Hand-over note after a visit to a regional forest service. Several neighbouring services would buy the same machine from our catalogue.

Rangers want to spot fires early from roadside clearings. They need a light, remotely flown coaxial drone with an upright tubular body. We expect to sell 150 a year.

- **Patrol:** a camera that sees by daylight and by heat, from the horizon to straight down, and through at least 270° around the aircraft. The working radius is 5 km.
- **Endurance:** the tender asks for 0.7 hours in hover at 590 W, from a nominal 21.6 V supply.
- **Mass:** 4.3 kg ready for patrol.
- **Other loads:** 2 kg, carried in place of the camera. Their carrier has four M3 screws on a 45 mm square.
- **Ground:** it takes off from and lands on a cleared patch of 1.5 x 1.5 m.
- **Transport:** folded without tools, it goes into a vehicle locker 350 x 350 mm and 1.05 m long.
- **Battery:** a spare must go in at the roadside with one hand tool. The depots have chargers of 25.2 V and 5 A with a 5.5 x 2.5 mm barrel plug, and charging in the aircraft must finish overnight, in eight hours.
- **Safety:** a stop switch that cuts both rotors, reached from below the blades.
- **Weather:** light rain, smoke and dust.

The services compare us with ordinary camera drones, so parts and labour should stay under 6,000 euros each. At this volume, tooling has to earn its place.

The maker is a small aircraft and instrument firm. It has lathes, mills, sheet-metal work, electronics assembly and a test field. It buys in castings, mouldings, composites, printed plastics and metals, circuit boards, springs, cable sets, heat treatment and coatings from the usual suppliers.

## Design

**What the tender adds up to**

Hovering for 0.7 h at 590 W takes 413 Wh. Cells of 3.6 V and 5 Ah hold 18 Wh each, so I need 23, or 24 in full strings of six for 21.6 V. At 69 g these weigh 1.66 kg. With motors, structure and cameras my estimate comes to about 4.9 kg, not 4.3. I therefore size the aircraft for 4.9 + 2 = 6.9 kg, or 68 N.

There are four main load cases: hover on patrol, hover with 2 kg, top rotor speed of 4,000 rpm, and a landing on one foot.

**Rotors as large as the folded body allows**

Ideal hover power falls as the diameter grows. The upper rotor is about 730 mm across in flight and the lower about 695 mm. Rotors of 500 mm would take some 590 x 730 / 500 = 860 W and empty the pack in 30 minutes. Rotors of 900 mm would save power, but the folded lower blades would hang some 100 mm lower, deeper among the legs and antennas.

The rotor planes are 90 mm apart. Blades are moulded with a bow, 52 mm up on the upper rotor and 30 mm down on the lower, which keeps them apart until their own pull flattens them.

**A fixed mast with the motors on it**

Nested shafts with a gearbox would put both motors low. They would also add gears, and electronics above the rotors would need a slip ring or a third, fixed tube. I use a fixed hollow spine with two outrunner motors back to back between the rotors. Six motor leads of 2.2 mm and a 3.5 mm head cable fill 24 percent of its 13 mm bore. The receiver and compass sit in a plastic lid at the top.

Each motor gives 60 / (2π x 220) = 0.043 N m per amp, so 1.3 N m at its continuous 30 A. I estimate 0.89 N m a rotor in patrol hover and 1.25 N m with 2 kg. The loaded hover therefore uses almost the whole continuous rating. Estimated full thrust is 96 N, 1.4 times the loaded weight.

Two-blade rotors shake the mast twice a turn: 2 x 4,000 / 60 = 133 Hz at top speed. The spine is 42CrMo4, 20 mm outside, with a 3.5 mm wall where it bends most. It stands in an aluminium deck that a crown thickens from 5 to 10 mm. I estimate the first bending mode at about 160 Hz loaded. An aluminium spine of this size has a third of the stiffness and would fall into the shake.

**Steering with one swashplate**

Mean rotor speed sets climb, and the difference between the rotors sets yaw. Only pitch and roll need blade control. A swashplate for each rotor would double the linkage and lead it past the motors, which the price doesn't allow. The upper yoke is screwed fast to its bell, and the lower one rocks on two trunnions and feathers both blades together by ±12°.

I estimate 0.3 N m to feather. At the servo link's 40 mm radius that is 7.5 N, and on a 20.5 mm horn 0.15 N m. The servo gives 0.35 N m continuously and 1 N m at peak.

**Blades that fold and pull 1.3 kN**

At 4,000 rpm a blade pulls 1,280 N. Across its 7 mm bolt hole the root has (19 - 7) x 6 = 72 mm², so about 18 MPa, and some three times that at the hole's edge. Conditioned PA6-GF30 breaks near 100 MPa, but fatigue and creep must be worked out and spin-tested before release. Grip and bolt add an estimated 300 N at the hinge, a 5 mm hardened pin in two bushes that the grip backs over 4 mm each: 790 / (5 x 4) = 40 MPa, against about 140 MPa in slow movement; wear is to be tested.

A cam on each 7075 grip meets a polyurethane sleeve as the droop stop. Pushed past it, the blade latches folded, so no tool is needed.

Carbon blades would be lighter and stiffer, but 600 a year means much hand work. Glass-filled nylon mouldings repeat the twist and bow, and the two tools are shared by 300 blades each.

**Legs that load their own stop**

Legs that fold upward would need a lock against the aircraft's weight. Mine fold down, and standing weight presses each knuckle's heel on the leg frame. Disc springs give 2 N m of friction to hold the legs in flight, or 2 / 0.417 = 4.8 N at the foot.

The legs are 7075 tube, 10 x 1 mm. With 17 N on each of four feet and a 333 mm lever to the knuckle, the stress is 17 x 333 / 58 = 98 MPa. All 68 N on one foot gives about 390 MPa, which the tube carries at rest, as it yields near 500 MPa. A sudden touchdown doubles the stress and bends it, so it must be stouter.

**A pack that fills the tube**

The 25.2 V charger means six cells in series, so four stand in parallel. Twelve cells in a honeycomb fit inside a 100 mm tube, and two tiers make the pack. A peak of 87 A is 22 A a cell, against 25 A allowed. A 100 A fuse protects the main lead.

Blind-mate connectors join the pack at both ends. Four M3 screws free the rotor unit, and the pack lifts out by a cord.

**Camera, payload and video link at the bottom**

The turret hangs on four rubber dampers from the 45 mm square that also takes the payload carrier. Hollow-shaft motors pan and tilt the ball, and the leads twist inside the shafts. Two whip antennas hang outside the collar, clear of the metal body.

**Making 150 a year**

Covers, trays and turret parts are sintered PA12. Moulds for so many different shapes would each be spread over only 150 aircraft a year. Sintering needs ways out for the powder, so the head shell has four 8 mm holes inside. Body tubes are bored 6061. Yokes, grips and swashplate are milled from 7075, while spine and bells start on the lathe. Motors, servos, bearings, cells, cameras and avionics are bought.

**Rain, assembly and service**

The deck over the electronics has one grommet and screws set in sealant, and four holes drain the space above it. O-rings seal the battery seam and the lid. The motors must breathe, so their pod stays open through slots.

The legs, battery tube and pre-wired collar go together first, then the pack. The rotor unit is built upward on the spine, and one M20 nut clamps the stack. The power board goes on from below, the rotor unit joins the tube, and the blades come last.

**Check against the brief**

- **Camera:** met. Pan has about 310° between stops, and tilt runs from 23° up to 93° down. Above about 5° up, the drum's rim begins to shade the day camera, and the legs and antennas cross the picture at some bearings, until the aircraft turns a little.
- **5 km radius:** to be tested, once the link budget of the command radio's chip antenna is worked out.
- **0.7 h:** missed with a sensible reserve. It takes 413 of 432 Wh; using 85 percent gives 37 minutes. Keeping that reserve takes 413 / 0.85 = 486 Wh, so cells of this size with 5.7 Ah must be found that still give 22 A; charging then takes 4.6 h.
- **590 W and 21.6 V:** the voltage is met; the power is an estimate to be tested.
- **4.3 kg:** missed, at an estimated 4.9 kg. Fewer cells would cost flight time and a lighter structure a new design, so I must ask the services whether 4.9 kg, plus stouter legs, will do.
- **2 kg payload:** the hole pattern is met, though to change over the collar must come off and the carrier's screws need M3 nuts inside it. Lift, motor heating and the collar's 2 mm deck are to be tested. At an estimated 980 W, 85 percent of the pack lasts 22 minutes.
- **1.5 m patch:** met in size, with 850 mm across the feet. Landing within the 325 mm left on each side needs flight trials.
- **Locker:** met, at about 290 mm across and 940 mm long, folded by hand. The latch force needs a trial.
- **Battery change:** met, with one hexagon key.
- **Charging:** met by calculation, 20 Ah / 5 A = 4 h through the collar's socket, which leaves 4 h for the current to taper.
- **Stop switch:** reach is met, about 200 mm below the lowest resting blade tip. The cut isn't shown: the power board's circuit must be worked out to stop both rotors even with a transistor shorted.
- **Rain, smoke and dust:** to be tested.
- **6,000 euros:** not costed; parts and labour must be priced before release. Direct drive, one swashplate, untooled covers and moulded blades serve it.

Two weak spots remain. A 150 mm drop with payload is likely to bend the legs. The aircraft could then tip onto turning rotors, so stouter legs have to be worked out, with knuckles and pivot bushes to match, and drop-tested. The mast's frequency needs a tap test, and the spine a larger diameter, with bearings to match, if it lies near 133 Hz. The rotors must never be run with the body clamped in a rigid stand, which lowers it. The flight controller must therefore cut both rotors if it feels the mast shake before lift-off, at a limit still to be found by test. The model below still lacks the 5.7 Ah cells, the stouter legs, the stop switch's circuit and this cut-off; these, the mass and the cut-off's limit must be settled before its release.

design.py (build123d, millimetres) builds the pieces and their assembly, and ends with product, the parts list, where each made piece names the folder of its shop programs. Its other words: bodies: what moves as one, the first standing still; joins: how the copies of a body hold; joints: a tree, each at 0 in the pose drawn; holds_by: the pair that keeps a setting, or hand, or load; stops: copies that meet at the end of a range; loops: pins that close a linkage; springs: their two ends; cables: drawn only; order: each copy with the way it comes from, and how far; show: about six seconds of the product at work; carries: the load of its use; yearly: how many are made in a year; spec: the ratings, loads, sizes and flows of such a product; turn: leaves its place by turning; drives: what moves each axis; tools: tool points with their payload; balances: it walks, flies, swims or balances. Part 1 of 4:

FILE: design.py
"""Tubular coaxial forest-patrol drone: two folding rotors on a fixed hollow spine, a swashplate under the lower one."""

import functools
import math

from build123d import *


# Levels above the floor
BALL_Z = 126
COLLAR_Z = 161
LEG_Z = 205
SEAM_Z = 386
COWL_Z = 436
SWASH_Z = 438
POD_Z = 512
ROTOR_OFF = 45  # each rotor plane from the middle of the pod
HEAD_Z = 571
HEAD_TUBE_Z = 636
LID_Z = 694
TOP_Z = 716

UPPER_TURN, UPPER_FLAP = 17, 14
LOWER_TURN, LOWER_FLAP = -15, -9
CAMERA_PAN, CAMERA_TILT = 20, -27

# Fits and fasteners
LEAD = 0.4  # lead-in chamfer
PRESS = 0.02  # interference of pins, and of bearing rings in N7 seats
PITCH = {2: 0.4, 2.5: 0.45, 3: 0.5, 4: 0.7, 5: 0.8}  # every screw in metal that has no locknut or nylon patch is set with threadlocker
CLEAR = {2: 2.4, 2.2: 2.6, 2.5: 2.9, 3: 3.4, 4: 4.3, 5: 5.5}
DRILL_TIP = 140  # degrees
PILOT = 1.8  # for 2.2 thread-forming screws in plastic
SQUARE = (0, 90, 180, 270)
DIAGONAL = (45, 135, 225, 315)
THIRDS = (0, 120, 240)
BOARD_PITCH = 30.5  # standard square hole pattern of drone boards

# Tubes and covers
BODY_R = 50
TUBE_WALL = 1
TUBE_SEAT_R = 49.15  # a tube that takes metal spigots is bored through
SPIGOT_R = 49.1
SPIGOT_BORE_R, WELL_R = 45.5, 46  # inside the bulkhead's skirt, and inside the leg frame
SPIGOT_H = 8
BAND_H = 6  # the seam ring: with the battery off, it and the bay tube slide down and lay the servos bare
PRINT_SPIGOT_R = 48.8
TUBE_SCREW_IN = 4  # screw holes from a tube's end
SKIRT_H, SEAM_SCREW_IN = 13, 7.5  # four patch screws below the seam free the rotor unit for a change of battery
KEYED = (0, 90, 180, 280)  # the battery tube's screws: it goes on one way only
SCALLOP_R, SCALLOP_W, SCALLOP_MARGIN = 40, 14, 10  # the skirt is milled thinner between its screws and pads; the margin is in degrees
SEAM_SEAL_BORE, SEAM_CORD, SEAM_SEAL_IN, SEAM_GROOVE_R, SEAM_GROOVE_W = 95, 1.5, 3.2, 47.9, 2  # O-ring 95 x 1.5, squeezed 17 percent, above the screws
SEAL_RAMP, SEAL_RELIEF = 1.5, 0.4  # a 15 degree lead-in for each O-ring
DRAIN_D, DRAIN_Z = 4, 396.5  # rain that falls into the cowl leaves the closed deck by these
COVER_WALL = 1.7
BOSS_R = 3
BOSS_IN_R, BLIND_BOSS_R, BLIND_DEPTH = 43, 42, 5.8  # the head's screw holes are blind, so that they let no water in
COWL_H, COWL_ROUND = 20, 13
POD_R, POD_HALF, POD_MOUTH_R, POD_TAPER = 48, 29, 37.5, 15
POD_SCREW_R = 44
POD_VENT_Z, POD_VENT_W, POD_VENT_H = 3.6, 42, 4.4  # two rows of slots round the pod's middle, where the motors draw their air
HEAD_R, HEAD_FOOT_R, HEAD_TAPER = 54, 42, 12
HEAD_FLANGE_T, HEAD_FLANGE_R = 3, 28
HEAD_BRACE_R, HEAD_BRACE_Z, HEAD_BRACE_H, HEAD_BRACE_GAP, POWDER_WAY_D = 37, 612, 6, 1, 8  # a cone inside the shell boxes its foot in, and the powder leaves by four holes
HEAD_SCREWS = (30, 150, 280)  # tube and lid go on one way only, so that the compass keeps its heading
LID_ROUND = 11
LID_SPIGOT_H, LID_NECK_R = 13, 45.7
LID_LUG_R, LID_LUG_IN, LID_LUG_H = 38, 12, 7  # the receiver's shelf is screwed under four lugs in the lid
PRY_NOTCHES, PRY_W, PRY_H, PRY_R = (90, 270), 10, 1.6, 48  # for a screwdriver's blade
SEAL_BORE, SEAL_CORD, SEAL_IN, SEAL_GROOVE_R, SEAL_GROOVE_W = 94, 2, 9.3, 47.4, 2.7  # O-ring 94 x 2, squeezed 20 percent, below the screws
HEAD_RELIEF_L = 6  # the tube is bored wider so far, and the ring passes its screw holes unsqueezed
HEAD_WAIST_R = 49.2  # and between its two spigots, to keep the mast's top light

# Spine and bulkhead. The thick-walled steel spine, the crowned deck and the light, braced head keep the mast's first bending mode
# above the rotors' shake, which comes twice a turn. The spine's nut, at 30 N m, clamps the whole stack and the bulkhead on its flange with 7.5 kN.
SPINE_D, SPINE_BORE, SPINE_PLAY = 20, 13, 0.02
SPINE_END_BORE, SPINE_STOUT = 17, (408, 503)  # the full wall runs between these levels, where it bends most; both ends are drilled out
SPINE_TOP, SPINE_THREAD_L = 592, 8.5
FLANGE_R, FLANGE_T, SPINE_RELIEF = 14, 3, 2
SPINE_PIN_R, SPINE_PIN_L, SPINE_NOTCH_R = 13, 8, 11.3  # a dowel in the flange's notch clocks the spine
SPINE_FLAT, SPINE_FLAT_L = 9.6, 5
WINDOW_W, WINDOW_L = 7.2, 12  # ways for the motor leads, filled with silicone round them
NECK_R = 11.2  # all that bears on an inner ring
DECK_TOP, DECK_T, DECK_BOSS_R, DECK_BOSS_H = 395.5, 5, 17.5, 3  # the roof of the electrics: its screws and its one grommet are set in sealant
CROWN_R, CROWN_FOOT_R, CROWN_H = 25, 31, 5  # a crown doubles the deck round the hub
HUB_R, HUB_FLAT, HUB_TOP = 14, 12.5, 420  # with a flat beside each servo
BOARD_POSTS = ((32, -26), (28, 28), (-26, 32), (-28, -28))
BOARD_POST_L, BOARD_R, BOARD_T = 18, 44.5, 1.6
ESC_X, ESC_W, ESC_L, ESC_H, ESC_PAD_T, ESC_SCREW_Y = 29, 20, 36, 8, 0.5, 15
SERVO_LEAD_HOLE, GROMMET_D, GROMMET_BORE = (-19, -33.5), 10, 4

# The power board goes on last. It is screwed to the speed controllers' posts, and every lead passes it to a socket on its underside.
BATTERY_PADS = ((-7, -35), (7, -35))  # plus, minus
ESC_PADS, ESC_WAY, ESC_SOCKET = ((34.5, 5.5), (34.5, -5.5)), (35, 19), (26.5, 8)  # and again half a turn on
HEAD_WAY, HEAD_SOCKET, SERVO_SOCKETS = (0, 3.5), (-20, 12), ((-5.5, -12), (-17, -12))
ESC_WAY_D, HEAD_WAY_D, SERVO_WAY_D = 6.5, 10, 9  # each lets its plug through

# Motors and bells, from the middle of the pod
STATOR_R, STATOR_BORE_R, STATOR_LOW, STATOR_H, STATOR_TEETH = 31, 15, 7.5, 12, 24
MAGNET_R, MAGNET_T, RING_R, RING_LOW, RING_H, POLES = 31.5, 2, 35, 6.5, 14, 28
CARRIER_R, CARRIER_T, CARRIER_ARM_W, CARRIER_SHOULDER_R = 37, 5, 7, 17
CARRIER_CHAMBER_R, CARRIER_CHAMBER_L = 13, 29  # the carrier's bore bears on the spine at its two ends
BELL_R, BELL_LOW, BELL_WEB, BELL_WEB_T, BELL_TOP = 36.2, 14, 24, 2.5, 58
SLEEVE_R, SLEEVE_FLAT, SLEEVE_BORE_R, SLEEVE_SHOULDER = 19.5, 18.5, 11.5, 1.5
BELL_VENTS, BELL_VENT_R, BELL_VENT_D = 8, 26.5, 11
FAN_R, FAN_H, FAN_T, VANE_T = 34, 4, 1, 1.6  # each draws about 1.8 litres a second through its stator at 3,000 rpm
HUB_BEARING = (20, 32, 7)  # 6804
BEARING_FLOAT = 0.3  # the outer bearing stands clear of its shoulder, and its bond sets after the spine's nut is tight
GLUE = 0.02  # gap a side in a bonded seat

# Yokes, grips and blades
YOKE_H, YOKE_W, YOKE_GAP, YOKE_WEB = 12, 28, 21.6, 28
UPPER_YOKE_R, LOWER_YOKE_R = 23.5, 26.5
ROCK_BORE_R, ROCK_BORE_L, ROCK_BOSS_H, ROCK_COVE = 20.5, 45, 18, 1.5  # the lower yoke's long bore, and the bosses round its bushes
CORNER_R, SLIM_CORNER_R = 3.2, 2.1
HINGE_R, HINGE_D = 60, 5
RISE, DROOP, FOLD = 14, -8, -84  # a blade flaps between its two stops, and is latched when folded; full cyclic flaps the lower ones from -6 to 12
STOP_BACK, STOP_PIN_D, STOP_D = 11, 3, 6
CAM_SQUEEZE, CAM_NOSE = 0.5, 1.5  # the grip's cam passes the stop sleeve at about 0.4 N m, twice what a folded blade's spring gives
EYE_R, FOLD_TOOTH, FOLD_TOOTH_X = 7.5, 10, 11
FEATHER_BUSH, FEATHER_LEAD = (10, 12, 7, 18), 0.7  # flanged composite bush 10 x 12 x 7; full cyclic loads it with 570 N
TRUNNION_BORE, TRUNNION_PLAY, TRUNNION_END_PLAY, TRUNNION_HEAD_D, TRUNNION_HEAD_H = 5.1, 0.03, 0.1, 14, 2.9
TRUNNION_SEAT, TRUNNION_SEAT_D = 1.5, 9.98  # its pilot in the bell
GRIP_W, GRIP_EAR, GRIP_L, GRIP_TAIL, GRIP_TAIL_Z, GRIP_ROUND = 19.4, 4, 39, 13, 3.4, 6
GRIP_COIL_X, GRIP_ROOF_X, GRIP_SLOT_X = 10, 13.5, 15.5
BUSH_D, BUSH_L, BUSH_FLANGE_D, BUSH_FLANGE_T = 7, 5, 10, 1  # flanged composite bush 5 x 7 x 5
ROOT_T, ROOT_W, ROOT_FROM, ROOT_TO, ROOT_PLAY = 6, 19, 18, 43, 0.04
ROOT_BOLT_X, ROOT_BOLT_D, ROOT_SHANK, LAG = 28, 5, 11, 8  # one bolt nips the root in the jaws: the blade leads and lags on it against friction
WIRE_D, COIL_R, COIL_TURNS, COIL_PITCH, SPRING_LEG, SPRING_DIP = 1.2, 6.5, 7, 1.25, 10.8, 18  # 1.2 N mm a degree
UPPER_PRELOAD, LOWER_PRELOAD = 75, 35  # degrees that the springs are wound as they sit: 90 and 42 N mm, against a blade's weight of 50
ARBOR_D, ARBOR_L = 10, 10
BLADE_EDGE = 1.3  # the trailing edge is blunt enough to fill
UPPER_BLADE, LOWER_BLADE = (1, 300, 52), (-1, 285, -30)  # hand, length, and the bow at the tip, which keeps the rotors apart until their pull flattens it
# From the hinge, on the upper blade: distance, leading edge, chord, thickness, pitch, camber
BLADE_ROWS = ((40, 8.8, 17.6, 5.4, 0, 0), (54, 9.5, 20, 5, 5.5, 0.1), (69, 11, 32, 4.6, 12, 0.7), (86, 12, 48, 4.4, 14, 1.6), (125, 12, 45, 4.1, 12, 1.7),
              (175, 11, 37, 3.5, 9.5, 1.4), (235, 9, 28, 2.7, 7.5, 1), (285, 6.5, 21, 2.1, 6, 0.7), (300, 4, 17, 1.8, 5.5, 0.6))

# Swashplate and its linkage
SWASH_TILT = 12  # the flight controller's limit in any one direction; all of it clears at the 17 degrees of both servos together
SPHERE_D, SPHERE_OUT_D, SPHERE_W, SPHERE_OUT_W, SPHERE_PLAY = 27, 31, 15, 6, 0.03  # the greased seat stays on its ball to 21 degrees
SWASH_BEARING, SWASH_BEARING_Z = (35, 44, 5), -7  # 6707
SWASH_LOW, SWASH_T, SWASH_DISC_R, SWASH_TOP = -10.5, 3, 20.5, 3
SWASH_BORE_R, SWASH_RELIEF_R, SWASH_RELIEF_Z = 14.3, 15.4, -4.5
PITCH_R, SERVO_R = 31, 40
POST_W, POST_T = 6, 4.5
GUIDE_POST_R, GUIDE_POST_T, GUIDE_PIN_L = 35.6, 3, 10
GUIDE_R, GUIDE_T, GUIDE_W, GUIDE_TOP, GUIDE_SLOT_Z, GUIDE_SLOT_W, GUIDE_SCREW_Y, GUIDE_PILOT_L = 40.5, 5, 13, 449, 426, 3.35, 3.5, 9
LINK_BALL_D, LINK_STAND, LINK_NECK, LINK_END_L, LINK_ROD_L = 4.75, 5.5, 2.1, 12, 18  # all four links are set to length on their rods, and locked by nuts
LINK_HEAD_D, LINK_HEAD_W, LINK_SHANK_D, LINK_THREAD_L = 7.6, 5, 4.5, 7.2
LINK_PIN_D, LINK_BUSH_D, LUG_W, LUG_H, LUG_GAP = 3, 4.5, 12, 8, 5.2  # wrapped composite bush 3 x 4.5 x 5
SEAT_T, SERVO_LIFT, HORN_L, SERVO_SWING = 2.5, 3, 20.5, 24
SEAT_BORE_R, SEAT_GAP, SADDLE_R, SADDLE_T = 30, 0.3, 34, 1.5  # the servo seat lies round the deck's crown, and its saddle on it
SERVO_L, SERVO_W, SERVO_NOSE, SERVO_FACE, SERVO_BACK = 35, 15, 8, -13, -39  # mini servo 35 x 15 x 30
SERVO_EAR_Y, SERVO_EAR_T, SERVO_EAR_L, SERVO_HOLE_PITCH = -18, 2.5, 48, 42

# Head
HEAD_PLATE_R, HEAD_PLATE_LOW, HEAD_PLATE_T, HEAD_HUB_R, HEAD_HUB_TOP, HEAD_SET_Z = 38, 573, 4, 15, 585, 581.5
HEAD_CONE_R, HEAD_CONE_H = 27, 2
HEAD_POCKET_R, HEAD_POCKET_W, HEAD_POCKET_ARC, HEAD_POCKET_FLOOR = 30.5, 12, 44, 1  # four blind pockets leave a spoke under each post
SHELF_R, SHELF_T, SHELF_POST_R, SHELF_POST_L = 41.5, 1.5, 33, 50
SHELF_WAY_R, SHELF_WAY_D = 34, 10
MOUNT_H, SPACER_H, GNSS_R, GNSS_H = 10, 5, 27, 15

# Battery: a closed pack that lifts out of its tube, with a blind-mate connector at each end
CELL_D, CELL_L, CELL_PITCH, CELL_PLAY = 21.2, 70.2, 22.2, 0.2  # 21700, with a web of 0.8 between cans
TRAY_H, TRAY_WALL, TRAY_LUG_R = 6, 0.9, 3.4
PACK_R, PLATE_T, WRAP_T, PACK_WALL = 45.5, 1.5, 0.2, 1.2
PACK_FOOT_D, PACK_FOOT_H, PACK_ROOM = 8.6, 7, 12
PACK_POSTS, PACK_POST_R, PAD_D, PAD_H, PAD_SQUEEZE = (115, 235, 355), 45.4, 6, 2, 0.3  # the bulkhead's skirt presses the pack down on three pads
CORD_EYES, CORD_EYE = ((15, 2), (-15, 2)), 4
TIE_R, TIE_L = 41, 160
MINUS_BAY, PLUS_BAY, LINK_BAY = 270, 30, 150  # the three hollows beside the cells; a place in one is given as (outward, across)
BUS_T, BUS_R, BUS_TAB, BUS_TAB_W, BUS_TAB_END = 0.4, 7, (40, 7), 20, 44
SENSE_TAB, SENSE_TAB_W, LINK_TAP, PLUS_TAP = (40, -11.5), 4, (39, 14.5), (31, 15)
HARNESS_LANE, CHARGE_LANE, SENSE_LANE, WIRE_WAY_D = (40.5, -6), (38.5, -17.5), (39, -17.6), 4.6
BAR_W, BAR_T, BAR_FOOT, BAR_OUT, BAR_END = 10, 1, 37.5, 42.5, 24  # copper bars of 10 mm2
FUSE_AT, FUSE_TURN, FUSE_PITCH, FUSE_POST_W, FUSE_POST_H, FUSE_BLADE_T = (35, 7), 235, 30, 10, 7.5, 1  # MIDI fuse link
FUSE_NUT_W, FUSE_NUT_H, FUSE_BOSS_R = 8, 4.7, 6.3  # ISO 4032 M5: it clamps the fuse on the plus bar with no plastic between
TAP_FUSE_D, TAP_FUSE_L = 2.4, 7
MONITOR_R, MONITOR_PITCH, MONITOR_BOSS_H = 15, 24, 5.5
POWER_L, POWER_W, POWER_PIN_D, POWER_TAB_L = 26, 11, 6, 5
SIGNAL_R, SIGNAL_L, SIGNAL_W, SIGNAL_H = 38.5, 16, 7, 7.5
PLUG_H, PLUG_GAP = 4, 0.3

# Legs
FRAME_H, FRAME_R, FRAME_FLOOR = 12, 51, 3
LEG_OFF, LEG_PIVOT, LEG_ANGLE, LEG_FOLD = 59, 43, 62, 66
TONGUE_T, TONGUE_R, FORK_BACK, FORK_IN_T, FORK_OUT_T, FORK_PLAY, FORK_LEAD = 7, 7, 16, 7, 3.5, 0.05, 0.8
PIVOT_D, PIVOT_L, PIVOT_THREAD_L, PIVOT_BUSH = 6, 20, 9.5, (6, 8, 4, 12)  # shoulder screw ISO 7379, in two flanged bushes 6 x 8 x 4
WASHER_T, DISC_T, DISC_CONE = 0.5, 0.7, 0.1  # two nested pairs of disc springs as fitted: the locknut draws the fork shut with 1.2 kN, for 2 N m of friction
HEEL_L, HEEL_H, HEEL_NOTCH = 24, 5, 13.5
KNUCKLE_D, KNUCKLE_END_D, KNUCKLE_FROM, KNUCKLE_TO, KNUCKLE_BORE, KNUCKLE_DEPTH = 16, 13, 11, 40, 10.2, 22
LEG_D, LEG_WALL = 10, 1
FOOT_R, FOOT_SLEEVE_R, FOOT_SLEEVE_L = 9, 6.8, 18
FRAME_WINDOW_R, FRAME_WINDOW_D = 26.5, 20

# Collar and antennas
COLLAR_R, COLLAR_FOOT_R, COLLAR_TAPER = 54, 46, 12
COLLAR_DECK_Z, COLLAR_DECK_T = 177, 2
COLLAR_SCREW_R, COLLAR_SEAT_Z = 48.5, 194
EAR_TURNS, EAR_R, EAR_W, EAR_LOW, EAR_H = (25, 205), 90, 15, 177, 17
EAR_TENON, EAR_TENON_L, EAR_TENON_Z = 11, 6, 9
WHIP_L, WHIP_LEAN, SMA_D = 118, 4, 6.35  # SMA socket, 1/4-36
PANEL_Z, PANEL_D, PANEL_T, PANELS = 188.5, 12, 3, (90, 180)  # stop button and charge socket, clear of the legs
VIDEO_CAN, VIDEO_CAN_H, VIDEO_PAD_T, VIDEO_PAD_SQUEEZE = 22, 6, 2, 0.4  # a gap pad leads the link's 6 W into the leg frame
PAYLOAD_PITCH, DAMPER_D, DAMPER_H = 45, 10, 12  # payload face
TOWER_WAY_R, GIMBAL_WAY_W, GIMBAL_WAY_Y = 18.2, 11, 25  # a keyhole in the deck for the pan motor and its leads

# Camera turret: a ball that tilts on one cheek, and pans under a drum
BALL_R, BALL_WALL, BALL_GAP, BALL_SPLIT = 35, 1.7, 0.8, -13
BALL_SCREW_R, BALL_SCREWS, BALL_BOSS_L = 28, (30, 130, 270), 9.5
CAMERA_X, CAMERA_W, CAMERA_SCREW_Y = -3, 19, 5
CAMERAS = ((-4, 6, -31), (0, -14, -26.5))  # day and thermal: y and z of the module, and y of its window's face
WINDOW_D, WINDOW_T, APERTURE_D = 16, 1, 13
MOTOR_R, MOTOR_H, MOTOR_BORE, MOTOR_SCREW_R, MOTOR_SCREWS, MOTOR_SEAT_T = 14, 16.5, 7, 9, (60, 180, 300), 2.5
CHEEK_X, ARM_X, ARM_R, ARM_T, ARM_W, GROOVE_W, GROOVE_DEPTH = 22, 27.5, 33.5, 4.7, 16, 3, 2.8  # the arm reaches over the ball inside the drum
DRUM_R, DRUM_Z, DRUM_ROUND, DRUM_MOUTH_R, DRUM_DECK_T = 42, 142, 4, 35.5, 2
TOWER_FLARE, GIMBAL_BOARD_Y, GIMBAL_BOARD_PITCH, GIMBAL_BOSS_H = 4.5, 28, 20, 4.5
PEG_D, PEG_PLAY, TILT_PEG_L = 4, 0.3, 3
TILT_STOPS, TILT_PEG_R, TILT_PEG_ANGLE = (-93, 23), 19.5, 235  # a peg on the ball runs in an arc of the cheek, 3 degrees beyond the working range
PAN_STOP, PAN_PEG_L = 155, 7.5  # and the arm meets a peg under the drum's deck

# What follows from these
FRAME_TOP, FRAME_LOW = LEG_Z + FRAME_H / 2, LEG_Z - FRAME_H / 2
DECK_LOW = DECK_TOP - DECK_T
SEAM_LOW, SEAM_TOP = SEAM_Z - BAND_H / 2, SEAM_Z + BAND_H / 2
SKIRT_LOW = SEAM_LOW - SKIRT_H
SPINE_Z = DECK_LOW - DECK_BOSS_H - FLANGE_T
SPINE_L = SPINE_TOP - SPINE_Z
BATTERY_TUBE_L = SEAM_LOW - FRAME_TOP
BAY_TUBE_L = COWL_Z - SEAM_TOP
HEAD_TUBE_L = LID_Z - HEAD_TUBE_Z
SERVO_Z = DECK_TOP + SEAT_T + SERVO_LIFT + SERVO_W / 2
SERVO_X = SERVO_R - HORN_L
SERVO_HOLES = tuple(SERVO_NOSE - SERVO_L / 2 + side * SERVO_HOLE_PITCH / 2 for side in (-1, 1))
PITCH_LINK_L = POD_Z - ROTOR_OFF - SWASH_Z
SWASH_RING_R = PITCH_R - LINK_STAND
SWASH_SEAT_R, SWASH_SOCKET_R = SWASH_BEARING[0] / 2 - GLUE, SPHERE_OUT_D / 2 + GLUE
HUB_SPACER_L = BELL_TOP - BELL_WEB - 2 * HUB_BEARING[2]
SWASH_SPACER_L = POD_Z - BELL_TOP - SWASH_Z - SPHERE_W / 2
TRUNNION_FOOT = SLEEVE_FLAT - TRUNNION_SEAT
TRUNNION_L = YOKE_WEB + BUSH_FLANGE_T + TRUNNION_END_PLAY - TRUNNION_FOOT
STOP_Z = (GRIP_TAIL_Z - STOP_D / 2 - STOP_BACK * math.sin(math.radians(RISE))) / math.cos(math.radians(RISE))  # below the hinge, so negative: the grip's tails meet the sleeve at full rise
STOP_R, STOP_ANGLE = math.hypot(STOP_BACK, STOP_Z), 180 - math.degrees(math.atan2(STOP_Z, STOP_BACK))
CAM_R = STOP_R - STOP_D / 2 + CAM_SQUEEZE
GRIP_ROOF_Z = (COIL_R + WIRE_D / 2 - (GRIP_COIL_X - 0.25) * math.sin(math.radians(SPRING_DIP))) / math.cos(math.radians(SPRING_DIP))
LEG_REACH = (LEG_Z - FOOT_R) / math.cos(math.radians(LEG_ANGLE))
LEG_TUBE_L = LEG_REACH - KNUCKLE_TO + KNUCKLE_DEPTH
FORK_IN, FORK_OUT = LEG_OFF - TONGUE_T / 2 - BUSH_FLANGE_T, LEG_OFF + TONGUE_T / 2 + BUSH_FLANGE_T + FORK_PLAY
FORK_SIDE = FORK_OUT + FORK_OUT_T
DISC_PAIR = 2 * DISC_T + DISC_CONE
TIER_H = CELL_L + 2 * BUS_T + PLATE_T
PACK_Z = FRAME_LOW + FRAME_FLOOR
PACK_TOP = PACK_Z + PLATE_T + 2 * TIER_H
BAR_Z = FUSE_POST_H - BAR_T  # above the top of the pack
BOARD_Z = DECK_LOW - BOARD_POST_L - BOARD_T
MATE_Z = BOARD_Z - PLUG_H - PLUG_GAP  # the mouths of the pack's upper sockets
ESC_Z = DECK_LOW - ESC_PAD_T
SHELF_BASE = HEAD_PLATE_LOW + HEAD_PLATE_T + HEAD_FLANGE_T
SHELF_Z = (SHELF_BASE + SHELF_POST_L, LID_Z - LID_LUG_IN - SHELF_T)
DAMPER_Z = COLLAR_DECK_Z - DAMPER_H
VIDEO_Z = FRAME_LOW - VIDEO_PAD_T + VIDEO_PAD_SQUEEZE - VIDEO_CAN_H - BOARD_T
COLLAR_PLUG_Z = PACK_Z - PACK_FOOT_H - PLUG_GAP - PLUG_H
ARM_TOP = BALL_R + BALL_GAP + ARM_T  # above the ball's centre

UP, DOWN = (Align.CENTER, Align.CENTER, Align.MIN), (Align.CENTER, Align.CENTER, Align.MAX)
CUT = Mode.SUBTRACT
FLIP = Rot(180, 0, 0)
FACING_X, FACING_Y = Rot(0, 90, 0), Rot(-90, 0, 0)  # turn +z to +x, and to +y


def polar(r, angle):
    return r * math.cos(math.radians(angle)), r * math.sin(math.radians(angle))


def turned(points, angle):
    return [polar(math.hypot(x, y), math.degrees(math.atan2(y, x)) + angle) for x, y in points]


def bay(angle, place, z=0):
    """A place in one of the pack's hollows, its x pointing outward."""
    return Rot(0, 0, angle) * Pos(*place, z)


def square(pitch):
    return [polar(pitch / math.sqrt(2), angle) for angle in DIAGONAL]


def radial(r, z, angles):
    """Places on a cylinder, each with its z pointing outward."""
    return [Rot(0, 0, angle) * Pos(r, 0, z) * FACING_X for angle in angles]


def outline(*corners):
    """A face through corners (x, y); a third number rounds that corner, or chamfers it if negative."""
    with BuildSketch() as sketch:
        Polygon(*[c[:2] for c in corners], align=None)
        for x, y, size in (c for c in corners if len(c) > 2):
            corner = sketch.vertices().sort_by_distance((x, y, 0))[0]
            fillet(corner, size) if size > 0 else chamfer(corner, -size)
    return sketch.sketch


def section(*corners):
    """The half section (r, z) of a round piece."""
    return Plane.XZ * outline(*corners)


def arc_slots(r, width, arcs):
    """Round-ended slots along a circle; each arc is (from, to) in degrees."""
    with BuildSketch() as slots:
        for start, end in arcs:
            with BuildLine(mode=Mode.PRIVATE) as middle:
                CenterArc((0, 0), r, start, end - start)
            SlotArc(middle.wire(), width)
    return slots.sketch


def hexagon(across, z):
    with BuildSketch(Plane.XY.offset(z)) as sketch:
        RegularPolygon(across / 2, 6, major_radius=False)
    return sketch.sketch


def tapped(d, depth):
    """A blind tapped hole along -z, with its deeper core hole."""
    core, deep = (d - PITCH[d]) / 2, depth + 2 * PITCH[d]
    with BuildPart() as hole:
        revolve(section((0, 0.5), (d / 2, 0.5), (d / 2, -depth), (core, -depth), (core, -deep), (0, -deep - 0.6 * core)), Axis.Z)
    return hole.part


def make_ring(bore, outside, height, edge=0):
    with BuildPart() as ring:
        Cylinder(outside / 2, height, align=UP)
        if edge:
            chamfer(ring.edges().filter_by(GeomType.CIRCLE), edge)
        Hole(bore / 2)
    return ring.part


# ---------------------------------------------------------------- tubes and covers

def body_tube(bore, holes):
    """bore: the corners (r, z) of the inside, from the foot up; holes: (places, diameter)."""
    with BuildPart() as tube:
        revolve(section(*bore, (BODY_R, bore[-1][1]), (BODY_R, 0)), Axis.Z)
        for places, d in holes:
            with Locations(*places):
                Hole(d / 2, 3)
    return tube.part


def battery_tube_sizes():
    top = BATTERY_TUBE_L
    return (((TUBE_SEAT_R, 0), (TUBE_SEAT_R, top - SEAL_RAMP), (TUBE_SEAT_R + SEAL_RELIEF, top)),
            ((radial(BODY_R, TUBE_SCREW_IN, KEYED), CLEAR[2.5]), (radial(BODY_R, top - SEAM_SCREW_IN, KEYED), CLEAR[3])))


def bay_tube_sizes():
    screws = [*radial(BODY_R, TUBE_SCREW_IN, SQUARE), *radial(BODY_R, BAY_TUBE_L - TUBE_SCREW_IN, DIAGONAL)]
    return ((TUBE_SEAT_R, 0), (TUBE_SEAT_R, BAY_TUBE_L)), ((screws, CLEAR[2.5]), (radial(BODY_R, DRAIN_Z - SEAM_TOP, DIAGONAL), DRAIN_D))


def head_tube_sizes():
    top, inner, relief = HEAD_TUBE_L, BODY_R - TUBE_WALL, HEAD_TUBE_L - HEAD_RELIEF_L
    screws = [*radial(BODY_R, TUBE_SCREW_IN, HEAD_SCREWS), *radial(BODY_R, top - TUBE_SCREW_IN, HEAD_SCREWS)]
    waist = ((inner, SPIGOT_H), (HEAD_WAIST_R, SPIGOT_H + LEAD), (HEAD_WAIST_R, top - LID_SPIGOT_H - LEAD), (inner, top - LID_SPIGOT_H))
    return ((inner, 0), *waist, (inner, relief - SEAL_RAMP), (inner + SEAL_RELIEF, relief), (inner + SEAL_RELIEF, top)), ((screws, CLEAR[2.5]),)


def make_battery_tube():
    return body_tube(*battery_tube_sizes())


def make_bay_tube():
    return body_tube(*bay_tube_sizes())


def make_seam_ring():
    return make_ring(2 * TUBE_SEAT_R, 2 * BODY_R, BAND_H)


def make_head_tube():
    return body_tube(*head_tube_sizes())


def make_cowl():
    inner, mouth = PRINT_SPIGOT_R - COVER_WALL, BODY_R - COWL_ROUND - 0.5
    with BuildPart() as cowl:
        revolve(section((inner, -SPIGOT_H), (PRINT_SPIGOT_R, -SPIGOT_H, -0.6), (PRINT_SPIGOT_R, 0), (BODY_R, 0), (BODY_R, COWL_H, COWL_ROUND), (mouth, COWL_H, 0.4),
                        (mouth, COWL_H - COVER_WALL), (BODY_R - COVER_WALL, COWL_H - COVER_WALL, COWL_ROUND - COVER_WALL), (BODY_R - COVER_WALL, 3), (inner, 1.5)), Axis.Z)
        with Locations(*radial(BOSS_IN_R, -TUBE_SCREW_IN, DIAGONAL)):
            Cylinder(BOSS_R, inner + 0.5 - BOSS_IN_R, align=UP)
            Hole(PILOT / 2, 8)
    return cowl.part


def make_pod():
    lip, inner = POD_MOUTH_R + 2.2, POD_R - COVER_WALL
    with BuildPart() as pod:
        revolve(section((POD_MOUTH_R, -POD_HALF), (lip, -POD_HALF, 1), (POD_R, POD_TAPER - POD_HALF, 12), (POD_R, POD_HALF, 8), (POD_MOUTH_R, POD_HALF, 0.5),
                        (POD_MOUTH_R, POD_HALF - COVER_WALL), (inner, POD_HALF - COVER_WALL, 8 - COVER_WALL), (inner, POD_TAPER - POD_HALF + 0.5, 12 - COVER_WALL),
                        (POD_MOUTH_R, COVER_WALL - POD_HALF)), Axis.Z)
        with Locations(*radial(CARRIER_R + 0.1, 0, DIAGONAL)):
            Cylinder(BOSS_R + 1, inner + 0.5 - CARRIER_R, align=UP)
        with Locations(*radial(POD_SCREW_R, 0, DIAGONAL)):
            Hole(CLEAR[2.5] / 2, 8)
            Cylinder(2.6, 6, align=UP, mode=CUT)
        with BuildSketch(*[Plane(place) for side in (1, -1) for place in radial(POD_R + 1, side * POD_VENT_Z, SQUARE)]):
            SlotOverall(POD_VENT_W, POD_VENT_H, rotation=90)
        extrude(amount=-9, mode=CUT)
    return pod.part


def make_head_shell():
    top, inner, neck = HEAD_TUBE_Z - HEAD_Z, HEAD_R - COVER_WALL, PRINT_SPIGOT_R - COVER_WALL
    seat, recess = SHELF_BASE - HEAD_FLANGE_T - HEAD_Z, HEAD_PLATE_R + 0.2
    brace_low, brace_top = SHELF_BASE - HEAD_Z, HEAD_BRACE_Z - HEAD_Z
    with BuildPart() as shell:
        revolve(section((HEAD_BRACE_R, brace_low), (recess + COVER_WALL, brace_low), (inner - HEAD_BRACE_GAP, brace_top - HEAD_BRACE_H),
                        (inner, brace_top - HEAD_BRACE_H), (inner, brace_top)), Axis.Z)
        with Locations(*radial((HEAD_BRACE_R + inner) / 2, (brace_low + brace_top) / 2, SQUARE)):
            Hole(POWDER_WAY_D / 2, POWDER_WAY_D)
        revolve(section((recess, 0, -0.5), (HEAD_FOOT_R, 0, 3), (HEAD_R, HEAD_TAPER, 9), (HEAD_R, top - 11, 24), (BODY_R + 0.4, top), (PRINT_SPIGOT_R, top),
                        (PRINT_SPIGOT_R, top + SPIGOT_H, -0.6), (neck, top + SPIGOT_H), (neck, top - 1.5), (BODY_R - 0.8, top - 2.5), (inner, top - 11.3, 22),
                        (inner, HEAD_TAPER + 0.7, 9 - COVER_WALL), (HEAD_FOOT_R - 0.7, COVER_WALL), (recess + COVER_WALL, COVER_WALL), (recess + COVER_WALL, seat + HEAD_FLANGE_T),
                        (HEAD_FLANGE_R, seat + HEAD_FLANGE_T), (HEAD_FLANGE_R, seat), (recess, seat)), Axis.Z)
        with Locations(*radial(BLIND_BOSS_R, top + TUBE_SCREW_IN, HEAD_SCREWS)):
            Cylinder(BOSS_R, neck + 0.5 - BLIND_BOSS_R, align=UP)
        with Locations(*radial(PRINT_SPIGOT_R, top + TUBE_SCREW_IN, HEAD_SCREWS)):
            Hole(PILOT / 2, BLIND_DEPTH)
        with Locations(*[(*polar(SHELF_POST_R, angle), seat) for angle in DIAGONAL]):
            Hole(CLEAR[3] / 2, 4)
    return shell.part


def make_lid():
    high, neck, pilot = TOP_Z - LID_Z, LID_NECK_R, PRINT_SPIGOT_R + SEAL_RELIEF
    groove = (-SEAL_IN - SEAL_GROOVE_W / 2, -SEAL_IN + SEAL_GROOVE_W / 2)
    with BuildPart() as lid:
        revolve(section((neck, -LID_SPIGOT_H), (PRINT_SPIGOT_R, -LID_SPIGOT_H, -0.6), (PRINT_SPIGOT_R, groove[0]), (SEAL_GROOVE_R, groove[0]), (SEAL_GROOVE_R, groove[1]),
                        (PRINT_SPIGOT_R, groove[1]), (PRINT_SPIGOT_R, -HEAD_RELIEF_L - SEAL_RAMP), (pilot, -HEAD_RELIEF_L), (pilot, 0), (BODY_R, 0, -0.3), (BODY_R, high, LID_ROUND),
                        (0, high), (0, high - COVER_WALL), (BODY_R - COVER_WALL, high - COVER_WALL, LID_ROUND - COVER_WALL), (BODY_R - COVER_WALL, 7), (neck, 3)), Axis.Z)
        with Locations(*radial(BLIND_BOSS_R, -TUBE_SCREW_IN, HEAD_SCREWS)):
            Cylinder(BOSS_R, neck + 0.5 - BLIND_BOSS_R, align=UP)
        with Locations(*radial(PRINT_SPIGOT_R, -TUBE_SCREW_IN, HEAD_SCREWS)):
            Hole(PILOT / 2, BLIND_DEPTH)
        with Locations(*radial(PRY_R, PRY_H / 2, PRY_NOTCHES)):
            Box(PRY_H, PRY_W, BODY_R - PRY_R, align=UP, mode=CUT)
        with Locations((0, 0, -LID_LUG_IN)):
            with PolarLocations(neck + 0.5, 4, DIAGONAL[0]):
                Box(neck + 0.5 - LID_LUG_R + BOSS_R, 2 * BOSS_R, LID_LUG_H, align=(Align.MAX, Align.CENTER, Align.MIN))
            with PolarLocations(LID_LUG_R, 4, DIAGONAL[0]):
                Hole(PILOT / 2, BLIND_DEPTH)
    return lid.part


def signal_outline(margin):
    """A signal connector in plan, with so much all round it."""
    with BuildSketch() as plan:
        with Locations(bay(LINK_BAY, (SIGNAL_R, 0))):
            RectangleRounded(SIGNAL_W + 2 * margin, SIGNAL_L + 2 * margin, 1 + margin)
    return plan.sketch


def whip_place(turn):
    """Where an antenna leaves its ear; the whip points along -z."""
    return Rot(0, 0, turn) * Pos(EAR_R, 0, EAR_LOW - 1.5) * Rot(0, -WHIP_LEAN, 0)


def make_antenna_arm():
    """Built along x, with its underside on z = 0."""
    reach, down = EAR_R - COLLAR_R, Pos(0, 0, -EAR_LOW)
    with BuildPart() as arm:
        with BuildSketch():
            SlotCenterPoint((COLLAR_R + reach / 2, 0), (EAR_R, 0), EAR_W)
        extrude(amount=EAR_H)
        fillet(arm.edges().group_by(Axis.Z)[-1], 3)
        Cylinder(COLLAR_R + 0.05, EAR_H, align=UP, mode=CUT)
        with Locations((COLLAR_R, 0, EAR_TENON_Z)):
            Box(2 * EAR_TENON_L, EAR_TENON, EAR_TENON)
        with Locations((EAR_R + 4, 0, EAR_TENON_Z)):  # duct for the antenna lead
            Box(EAR_R, EAR_TENON - 3, EAR_TENON - 3, align=(Align.MAX, Align.CENTER, Align.CENTER), mode=CUT)
        with Locations(down * whip_place(0)):
            Cylinder(EAR_W / 2 - 2, 3, align=UP)
            Hole(SMA_D / 2 + 0.1, 8)
    return arm.part


def make_collar():
    high, inner = FRAME_LOW - COLLAR_Z, COLLAR_R - COVER_WALL
    deck = COLLAR_DECK_Z - COLLAR_Z
    deck_top = deck + COLLAR_DECK_T
    with BuildPart() as collar:
        outside = revolve(section((0, 0), (COLLAR_FOOT_R, 0), (COLLAR_R, COLLAR_TAPER, 14), (COLLAR_R, high - 5, 8), (FRAME_R, high), (0, high)), Axis.Z)
        revolve(section((0, deck_top), (inner, deck_top), (inner, high - 5.5), (FRAME_R - 2.2, high), (0, high)), Axis.Z, mode=CUT)
        revolve(section((0, 0), (COLLAR_FOOT_R - 2, 0), (inner, COLLAR_TAPER + 0.5, 9), (inner, deck), (0, deck)), Axis.Z, mode=CUT)
        with PolarLocations(COLLAR_SCREW_R, 4, DIAGONAL[0]):  # walls round the screws' wells
            Cylinder(4.7, deck, align=UP)
        add(outside, mode=Mode.INTERSECT)
        with Locations(*radial(COLLAR_R - EAR_TENON_L, EAR_LOW + EAR_TENON_Z - COLLAR_Z, EAR_TURNS)):  # mortises for the antenna arms
            Box(EAR_TENON + 4, EAR_TENON + 4, EAR_TENON_L - 1.2, align=UP)
            Box(EAR_TENON + 0.3, EAR_TENON + 0.3, 2 * EAR_TENON_L, align=UP, mode=CUT)
        with Locations(*[(*polar(COLLAR_SCREW_R, angle), deck + 0.5) for angle in DIAGONAL]):
            Cylinder(4.5, high - deck - 0.5, align=UP)
        plug = COLLAR_PLUG_Z - COLLAR_Z  # a pedestal for the plug that meets the pack, open toward the middle for its leads
        extrude(Plane.XY.offset(deck_top) * signal_outline(PACK_WALL), amount=plug + PLUG_H - 1 - deck_top)
        extrude(Plane.XY.offset(plug) * signal_outline(0.1), amount=PLUG_H, mode=CUT)
        with Locations(bay(LINK_BAY, (SIGNAL_R - SIGNAL_W / 2, 0), plug)):
            Box(SIGNAL_W, SIGNAL_L - 3, PLUG_H, align=UP, mode=CUT)
        with Locations(*[(*polar(COLLAR_SCREW_R, angle), COLLAR_SEAT_Z - COLLAR_Z) for angle in DIAGONAL]):
            Hole(CLEAR[3] / 2, 6)
            Cylinder(3.1, high, align=DOWN, mode=CUT)
        with Locations(*[(x, y, VIDEO_Z - COLLAR_Z) for x, y in square(BOARD_PITCH)]):
            Cylinder(BOSS_R, VIDEO_Z - COLLAR_Z - deck_top, align=DOWN)
            Hole(PILOT / 2, 6)
        with Locations(*[(x, y, deck_top) for x, y in square(PAYLOAD_PITCH)]):
            Hole(CLEAR[3] / 2, 3)
        with BuildSketch(Plane.XY.offset(deck)):
            Circle(TOWER_WAY_R)
            SlotCenterPoint((0, GIMBAL_WAY_Y / 2), (0, GIMBAL_WAY_Y), GIMBAL_WAY_W)
        extrude(amount=COLLAR_DECK_T, mode=CUT)
        with Locations(*radial(COLLAR_R, PANEL_Z - COLLAR_Z, PANELS)):  # flat panels
            Cylinder(8.7, PANEL_T, align=DOWN)
            Hole(PANEL_D / 2 + 0.15, PANEL_T + 1)
        with Locations(*radial(COLLAR_R - PANEL_T, PANEL_Z - COLLAR_Z, PANELS)):
            Cylinder(9, 5, align=DOWN, mode=CUT)
    return collar.part


# ---------------------------------------------------------------- spine and what it carries

def lead_window(z):
    """The motor leads' way out of the spine, z being the middle of the pod."""
    with BuildSketch(Plane.YZ) as window:
        with Locations((0, z)):
            SlotOverall(WINDOW_L, WINDOW_W, rotation=90)
    return window.sketch


def spine_profile():
    r, relief = (SPINE_D - SPINE_PLAY) / 2, FLANGE_T + SPINE_RELIEF
    bore, end = SPINE_BORE / 2, SPINE_END_BORE / 2
    (low, high), cone = (z - SPINE_Z for z in SPINE_STOUT), (end - bore) / math.tan(math.radians(DRILL_TIP / 2))
    return ((end, 0, -0.7), (FLANGE_R, 0, -LEAD), (FLANGE_R, FLANGE_T), (r - 0.15, FLANGE_T), (r - 0.15, relief), (r, relief), (r, SPINE_L, -0.6), (end, SPINE_L, -LEAD),
            (end, high), (bore, high - cone), (bore, low + cone), (end, low))


def make_spine():
    pod = POD_Z - SPINE_Z
    with BuildPart() as spine:
        revolve(section(*spine_profile()), Axis.Z)
        extrude(lead_window(pod), amount=SPINE_D, both=True, mode=CUT)
        with Locations(*radial(SPINE_FLAT, pod, (90,)), *radial(SPINE_FLAT, HEAD_SET_Z - SPINE_Z, (90,))):
            Box(SPINE_FLAT_L, SPINE_D, 2, align=UP, mode=CUT)
        with Locations(*radial(SPINE_NOTCH_R, 0, (90,))):
            Box(3 * FLANGE_T, LINK_PIN_D + 0.1, FLANGE_R, align=UP, mode=CUT)
    return spine.part


def esc_screws():
    return [(x * ESC_X, y * ESC_SCREW_Y) for x in (1, -1) for y in (1, -1)]


def guide_screws():
    return [(-GUIDE_R - GUIDE_T / 2, side * GUIDE_SCREW_Y) for side in (1, -1)]


def bulkhead_profile():
    low, seal, under, top, hub, neck = (z - SEAM_Z for z in (SKIRT_LOW, SEAM_LOW - SEAM_SEAL_IN, DECK_LOW, DECK_TOP, HUB_TOP, SWASH_Z - SPHERE_W / 2))
    groove, boss = (seal - SEAM_GROOVE_W / 2, seal + SEAM_GROOVE_W / 2), under - DECK_BOSS_H
    return ((SPIGOT_BORE_R, low, -LEAD), (SPIGOT_R, low, -0.8), (SPIGOT_R, groove[0]), (SEAM_GROOVE_R, groove[0]), (SEAM_GROOVE_R, groove[1]), (SPIGOT_R, groove[1]),
            (SPIGOT_R, top, -0.8), (CROWN_FOOT_R, top), (CROWN_R, top + CROWN_H), (HUB_R, top + CROWN_H), (HUB_R, hub, -0.5), (NECK_R, hub), (NECK_R, neck),
            (SPINE_D / 2, neck, -0.2), (SPINE_D / 2, boss, -LEAD), (DECK_BOSS_R, boss), (DECK_BOSS_R, under), (SPIGOT_BORE_R, under))


def skirt_room():
    lands = sorted((*KEYED, *PACK_POSTS))
    with BuildSketch() as room:
        Circle(SPIGOT_BORE_R)
        add(arc_slots(SCALLOP_R, SCALLOP_W, [(a + SCALLOP_MARGIN, b - SCALLOP_MARGIN) for a, b in zip(lands, lands[1:])]))
        Circle(DECK_BOSS_R, mode=CUT)
    return room.sketch


def deck_holes():
    """(places, diameter)."""
    return ((SERVO_LEAD_HOLE,), GROMMET_D), (BOARD_POSTS, CLEAR[3]), (guide_screws(), CLEAR[2.2])

def make_bulkhead():
    with BuildPart() as bulkhead:
        revolve(section(*bulkhead_profile()), Axis.Z)
        with Locations(*radial(HUB_FLAT, DECK_TOP + CROWN_H - SEAM_Z, SQUARE[2:])):
            Box(HUB_TOP - DECK_TOP, 2 * HUB_R, HUB_R, align=(Align.MAX, Align.CENTER, Align.MIN), mode=CUT)
        extrude(Pos(0, 0, SKIRT_LOW - SEAM_Z) * skirt_room(), amount=DECK_LOW - SKIRT_LOW, mode=CUT)
        with Locations(*radial(SPIGOT_R, -BAND_H / 2 - SEAM_SCREW_IN, KEYED)):
            Hole(3 / 2, 5)
        with Locations(*radial(SPIGOT_R, BAND_H / 2 + TUBE_SCREW_IN, SQUARE)):
            add(tapped(2.5, 4), mode=CUT)
        with Locations((0, SPINE_PIN_R, SPINE_Z - SEAM_Z)):
            Cylinder((LINK_PIN_D - PRESS) / 2, SPINE_PIN_L + 0.5, align=UP, mode=CUT)
        for places, d in (*deck_holes(), (esc_screws(), 2)):
            with Locations(*[(x, y, DECK_TOP - SEAM_Z) for x, y in places]):
                Hole(d / 2, DECK_T + 0.5)
    return bulkhead.part


def carrier_arms():
    with BuildSketch() as arms:
        for angle in DIAGONAL[:2]:
            Rectangle(3 * CARRIER_R, CARRIER_ARM_W, rotation=angle)
        Circle(CARRIER_SHOULDER_R + 0.5)
        fillet([v for v in arms.vertices() if math.hypot(v.X, v.Y) < CARRIER_R and min(abs(v.X), abs(v.Y)) > 1], CORNER_R)
    return arms.sketch


def carrier_profile():
    seat, end, land = STATOR_BORE_R - GLUE, STATOR_LOW + STATOR_H, CARRIER_CHAMBER_L / 2
    half = ((CARRIER_CHAMBER_R, land), (SPINE_D / 2, land), (SPINE_D / 2, BELL_WEB, -0.3), (NECK_R, BELL_WEB), (NECK_R, end), (seat, end, -LEAD),
            (seat, STATOR_LOW), (CARRIER_SHOULDER_R, STATOR_LOW), (CARRIER_SHOULDER_R, CARRIER_T / 2), (CARRIER_R, CARRIER_T / 2))
    return (*half, *[(r, -z, *edge) for r, z, *edge in reversed(half)])


def make_stator_carrier():
    with BuildPart() as carrier:
        revolve(section(*carrier_profile()), Axis.Z)
        extrude(carrier_arms(), amount=BELL_WEB, both=True, mode=Mode.INTERSECT)
        extrude(lead_window(0), amount=CARRIER_R, both=True, mode=CUT)
        with Locations(*radial(CARRIER_R, 0, DIAGONAL)):
            add(tapped(2.5, 6), mode=CUT)
        with Locations(*radial(CARRIER_SHOULDER_R, 0, (90,))):
            Hole(3 / 2, 11)
    return carrier.part


def bell_profile():
    pressed, bonded, ledge = (HUB_BEARING[1] - PRESS) / 2, HUB_BEARING[1] / 2 + GLUE, HUB_BEARING[1] / 2 - SLEEVE_SHOULDER
    web_top, shoulder, taper = BELL_WEB + BELL_WEB_T, RING_LOW + RING_H, ledge - SLEEVE_BORE_R
    low, high, thick = BELL_WEB + HUB_BEARING[2], BELL_TOP - HUB_BEARING[2] - BEARING_FLOAT, ROTOR_OFF - 4
    return ((RING_R + GLUE, BELL_LOW, -0.3), (BELL_R, BELL_LOW), (BELL_R, web_top, -1.5), (SLEEVE_R, web_top), (SLEEVE_R, BELL_TOP, -LEAD), (bonded, BELL_TOP, -LEAD),
            (bonded, high), (ledge, high), (SLEEVE_BORE_R, high - 2), (SLEEVE_BORE_R, thick), (ledge, thick - taper), (ledge, low), (pressed, low), (pressed, BELL_WEB, -LEAD),
            (RING_R - 1.5, BELL_WEB), (RING_R - 1.5, shoulder), (RING_R + GLUE, shoulder))


def make_bell():
    with BuildPart() as bell:
        revolve(section(*bell_profile()), Axis.Z)
        with Locations((0, 0, BELL_WEB + BELL_WEB_T)):
            with PolarLocations(BELL_VENT_R, BELL_VENTS):
                Hole(BELL_VENT_D / 2, BELL_WEB_T + 0.5)
        with Locations(*[Rot(0, 0, angle) * Pos(SLEEVE_FLAT, 0, ROTOR_OFF - YOKE_H / 2) for angle in (0, 180)]):
            Box(2, SLEEVE_R, BELL_TOP, align=(Align.MIN, Align.CENTER, Align.MIN), mode=CUT)
        with Locations(*radial(SLEEVE_FLAT, ROTOR_OFF, (0, 180))):
            Hole(TRUNNION_SEAT_D / 2, TRUNNION_SEAT)
            Hole(5 / 2, 9)
    return bell.part


def make_fan():
    """Vanes between the bell's vents throw the motor's air out of the pod's mouth; their shroud keeps rain off the vents."""
    bore, hub = SLEEVE_R + 0.1, SLEEVE_R + 0.1 + FAN_T
    with BuildPart() as fan:
        revolve(section((bore, 0, -0.3), (hub, 0), (hub, FAN_H - FAN_T), (FAN_R, FAN_H - FAN_T), (FAN_R, FAN_H), (bore, FAN_H)), Axis.Z)
        with PolarLocations((hub + FAN_R) / 2 - 0.2, BELL_VENTS, 180 / BELL_VENTS):
            Box(FAN_R - hub, VANE_T, FAN_H - FAN_T, align=UP)
    return fan.part


def spacer_profile(length):
    return (SPINE_D / 2 + 0.05, 0, -0.2), (NECK_R, 0), (NECK_R, length), (SPINE_D / 2 + 0.05, length, -0.2)


def spacer(length):
    with BuildPart() as tube:
        revolve(section(*spacer_profile(length)), Axis.Z)
    return tube.part


def make_hub_spacer():
    return spacer(HUB_SPACER_L)


def make_swash_spacer():
    return spacer(SWASH_SPACER_L)


def head_plate_profile():
    base = POD_Z + BELL_TOP
    low, top, hub = HEAD_PLATE_LOW - base, HEAD_PLATE_LOW + HEAD_PLATE_T - base, HEAD_HUB_TOP - base
    return ((SPINE_D / 2, 0, -0.3), (NECK_R, 0), (NECK_R, low), (HEAD_PLATE_R, low, -LEAD), (HEAD_PLATE_R, top, -LEAD), (HEAD_CONE_R, top), (HEAD_HUB_R, top + HEAD_CONE_H),
            (HEAD_HUB_R, hub, -LEAD), (SPINE_D / 2, hub, -0.3))


def head_pockets():
    return arc_slots(HEAD_POCKET_R, HEAD_POCKET_W, [(angle - HEAD_POCKET_ARC / 2, angle + HEAD_POCKET_ARC / 2) for angle in SQUARE])


def make_head_plate():
    with BuildPart() as plate:
        revolve(section(*head_plate_profile()), Axis.Z)
        extrude(Pos(0, 0, HEAD_PLATE_LOW + HEAD_POCKET_FLOOR - POD_Z - BELL_TOP) * head_pockets(), amount=HEAD_PLATE_T + HEAD_CONE_H, mode=CUT)
        with PolarLocations(SHELF_POST_R, 4, DIAGONAL[0]):
            Hole(3 / 2)
        with Locations(*radial(HEAD_HUB_R, HEAD_SET_Z - POD_Z - BELL_TOP, (90,))):
            Hole(3 / 2, 7)
    return plate.part


def shelf_sketch():
    with BuildSketch() as shelf:
        Circle(SHELF_R)
        with PolarLocations(SHELF_POST_R, 4, DIAGONAL[0]):
            Circle(CLEAR[3] / 2, mode=CUT)
        with PolarLocations(LID_LUG_R, 4, DIAGONAL[0]):
            Circle(CLEAR[2.2] / 2, mode=CUT)
        with Locations(*square(BOARD_PITCH)):
            Circle(CLEAR[3] / 2, mode=CUT)
        with PolarLocations(SHELF_WAY_R, 4):
            SlotOverall(2.2 * SHELF_WAY_D, SHELF_WAY_D, rotation=90, mode=CUT)
        Circle(BOARD_PITCH / 2 - 2, mode=CUT)
    return shelf.sketch


def make_shelf():
    with BuildPart() as shelf:
        extrude(shelf_sketch(), amount=SHELF_T)
    return shelf.part


# ---------------------------------------------------------------- rotor heads

def yoke_sketch(rocks):
    ring, reach = LOWER_YOKE_R if rocks else UPPER_YOKE_R, HINGE_R + YOKE_H / 2
    with BuildSketch() as plan:
        Circle(ring)
        Rectangle(2 * reach, YOKE_W)
        if rocks:
            Rectangle(LUG_W, 2 * PITCH_R + LUG_H)
        fillet([v for v in plan.vertices() if abs(math.hypot(v.X, v.Y) - ring) < 0.01], CORNER_R)
        with Locations((YOKE_WEB + reach / 2, 0), (-YOKE_WEB - reach / 2, 0)):
            RectangleRounded(reach, YOKE_GAP, SLIM_CORNER_R if rocks else CORNER_R, mode=CUT)
        if rocks:
            with Locations((0, ring + PITCH_R / 2), (0, -ring - PITCH_R / 2)):
                RectangleRounded(LUG_GAP, PITCH_R, SLIM_CORNER_R, mode=CUT)
            SlotOverall(ROCK_BORE_L, 2 * ROCK_BORE_R, rotation=90, mode=CUT)
        else:
            with BuildSketch(mode=CUT):  # the bore's flats key it to the bell
                Circle(SLEEVE_R + 0.025)
                Rectangle(2 * SLEEVE_FLAT + 0.05, 3 * SLEEVE_R, mode=Mode.INTERSECT)
    return plan.sketch


def yoke(rocks):
    with BuildPart() as part:
        extrude(yoke_sketch(rocks), amount=ROCK_BOSS_H / 2, both=True)
        with BuildSketch(Plane.XZ) as side:
            SlotCenterToCenter(2 * HINGE_R, YOKE_H)
            if rocks:
                with Locations(*[(way * (ROCK_BORE_R + YOKE_WEB) / 2, 0) for way in (1, -1)]):
                    Rectangle(YOKE_WEB - ROCK_BORE_R, ROCK_BOSS_H)
                fillet([v for v in side.vertices() if abs(v.X) < HINGE_R / 2 and abs(v.Y) < YOKE_H / 2 + 0.01], ROCK_COVE)
            with Locations((HINGE_R, 0), (-HINGE_R, 0)):
                Circle(HINGE_D / 2, mode=CUT)
            with Locations(*[(way * (HINGE_R - STOP_BACK), STOP_Z) for way in (1, -1)]):
                Circle((STOP_PIN_D - PRESS) / 2, mode=CUT)
        extrude(amount=PITCH_R + LUG_H, both=True, mode=Mode.INTERSECT)
        with Locations(FACING_X):
            Hole((FEATHER_BUSH[1] if rocks else CLEAR[5]) / 2, YOKE_WEB + 2)
        if rocks:
            with Locations(*radial(YOKE_WEB, 0, (0, 180))):
                Cone(FEATHER_BUSH[1] / 2, FEATHER_BUSH[1] / 2 + FEATHER_LEAD, FEATHER_LEAD, align=DOWN, mode=CUT)
                Cylinder(FEATHER_BUSH[1] / 2 + FEATHER_LEAD, ROCK_COVE, align=UP, mode=CUT)
            with BuildSketch(Plane.YZ):  # the lugs are lower than the ring, and round
                Rectangle(2 * LOWER_YOKE_R, 2 * ROCK_BOSS_H)
                SlotCenterToCenter(2 * PITCH_R, LUG_H)
                with Locations((PITCH_R, 0), (-PITCH_R, 0)):
                    Circle(LINK_PIN_D / 2, mode=CUT)
            extrude(amount=HINGE_R + YOKE_H, both=True, mode=Mode.INTERSECT)
    return part.part


def make_upper_yoke():
    return yoke(False)


def make_lower_yoke():
    return yoke(True)


def trunnion_profile():
    bore, r, head = TRUNNION_BORE / 2, (FEATHER_BUSH[0] - TRUNNION_PLAY) / 2, TRUNNION_L + TRUNNION_HEAD_H
    return (bore, 0), (r, 0, -0.2), (r, TRUNNION_L), (TRUNNION_HEAD_D / 2, TRUNNION_L), (TRUNNION_HEAD_D / 2, head), (bore, head)


def make_trunnion():  # a sleeve that its screw clamps into a bored seat of the bell
    with BuildPart() as pin:
        revolve(section(*trunnion_profile()), Axis.Z)
    return pin.part


def cam_sketch():
    """A lobe under the grip's eye. Its first nose is the droop stop; pushed on, it squeezes past the stop sleeve, which then sits between its second nose and a tooth."""
    nose, reach = CAM_R - CAM_NOSE, CAM_NOSE + STOP_D / 2
    touch = math.degrees(math.acos((STOP_R ** 2 + nose ** 2 - reach ** 2) / (2 * STOP_R * nose)))
    first, last, seat = STOP_ANGLE - DROOP + touch, STOP_ANGLE - FOLD - touch, polar(STOP_R, STOP_ANGLE - FOLD)
    with BuildSketch() as cam:
        Circle(EYE_R)
        add(outline((0, GRIP_TAIL_Z), (-STOP_R, GRIP_TAIL_Z), (-STOP_R, -STOP_R), (0, -STOP_R)), mode=Mode.INTERSECT)
        SlotArc(CenterArc((0, 0), nose, first, last - first), 2 * CAM_NOSE)
        fillet(cam.vertices().sort_by_distance((*polar(EYE_R, first - touch), 0))[0], SLIM_CORNER_R)
        add(outline((0, 0), polar(nose, last), seat, (seat[0], -FOLD_TOOTH), (FOLD_TOOTH_X - FOLD_TOOTH + YOKE_H / 2, -FOLD_TOOTH, 1), (FOLD_TOOTH_X, -YOKE_H / 2)))
        with Locations(seat):
            Circle(STOP_D / 2, mode=CUT)
    return cam.sketch


def grip_sketch():
    """Seen along the hinge: eye, cam, tail, and the jaws that take the blade."""
    r = YOKE_H / 2
    with BuildSketch() as side:
        add(outline((0, -r), (GRIP_L, -r), (GRIP_L, r), (-GRIP_TAIL, r, 1.2), (-GRIP_TAIL, GRIP_TAIL_Z), (0, GRIP_TAIL_Z)))
        add(cam_sketch())
        for corner in ((-EYE_R, GRIP_TAIL_Z, 0), (FOLD_TOOTH_X, -r, 0)):
            fillet(side.vertices().sort_by_distance(corner)[0], SLIM_CORNER_R)
        with Locations((GRIP_SLOT_X + GRIP_L / 2, 0)):
            RectangleRounded(GRIP_L, ROOT_T + ROOT_PLAY, SLIM_CORNER_R, mode=CUT)
        Circle(BUSH_D / 2, mode=CUT)
    return side.sketch


def coil_room(end):
    with BuildSketch() as room:
        with Locations((end, 0)):
            RectangleRounded(end + GRIP_TAIL + 6, GRIP_W - 2 * GRIP_EAR, SLIM_CORNER_R, align=(Align.MAX, Align.CENTER))
    return room.sketch


def make_grip():
    with BuildPart() as grip:
        extrude(Plane.XZ * grip_sketch(), amount=GRIP_W / 2, both=True)
        fillet(grip.edges().filter_by(Axis.Z).group_by(Axis.X)[-1], GRIP_ROUND)
        extrude(coil_room(GRIP_COIL_X), amount=YOKE_H, both=True, mode=CUT)
        extrude(Plane.XY.offset(GRIP_ROOF_Z) * coil_room(GRIP_ROOF_X), amount=-YOKE_H, mode=CUT)  # the spring's leg presses on this roof
        with Locations((ROOT_BOLT_X, 0)):
            Hole(ROOT_BOLT_D / 2)
    return grip.part
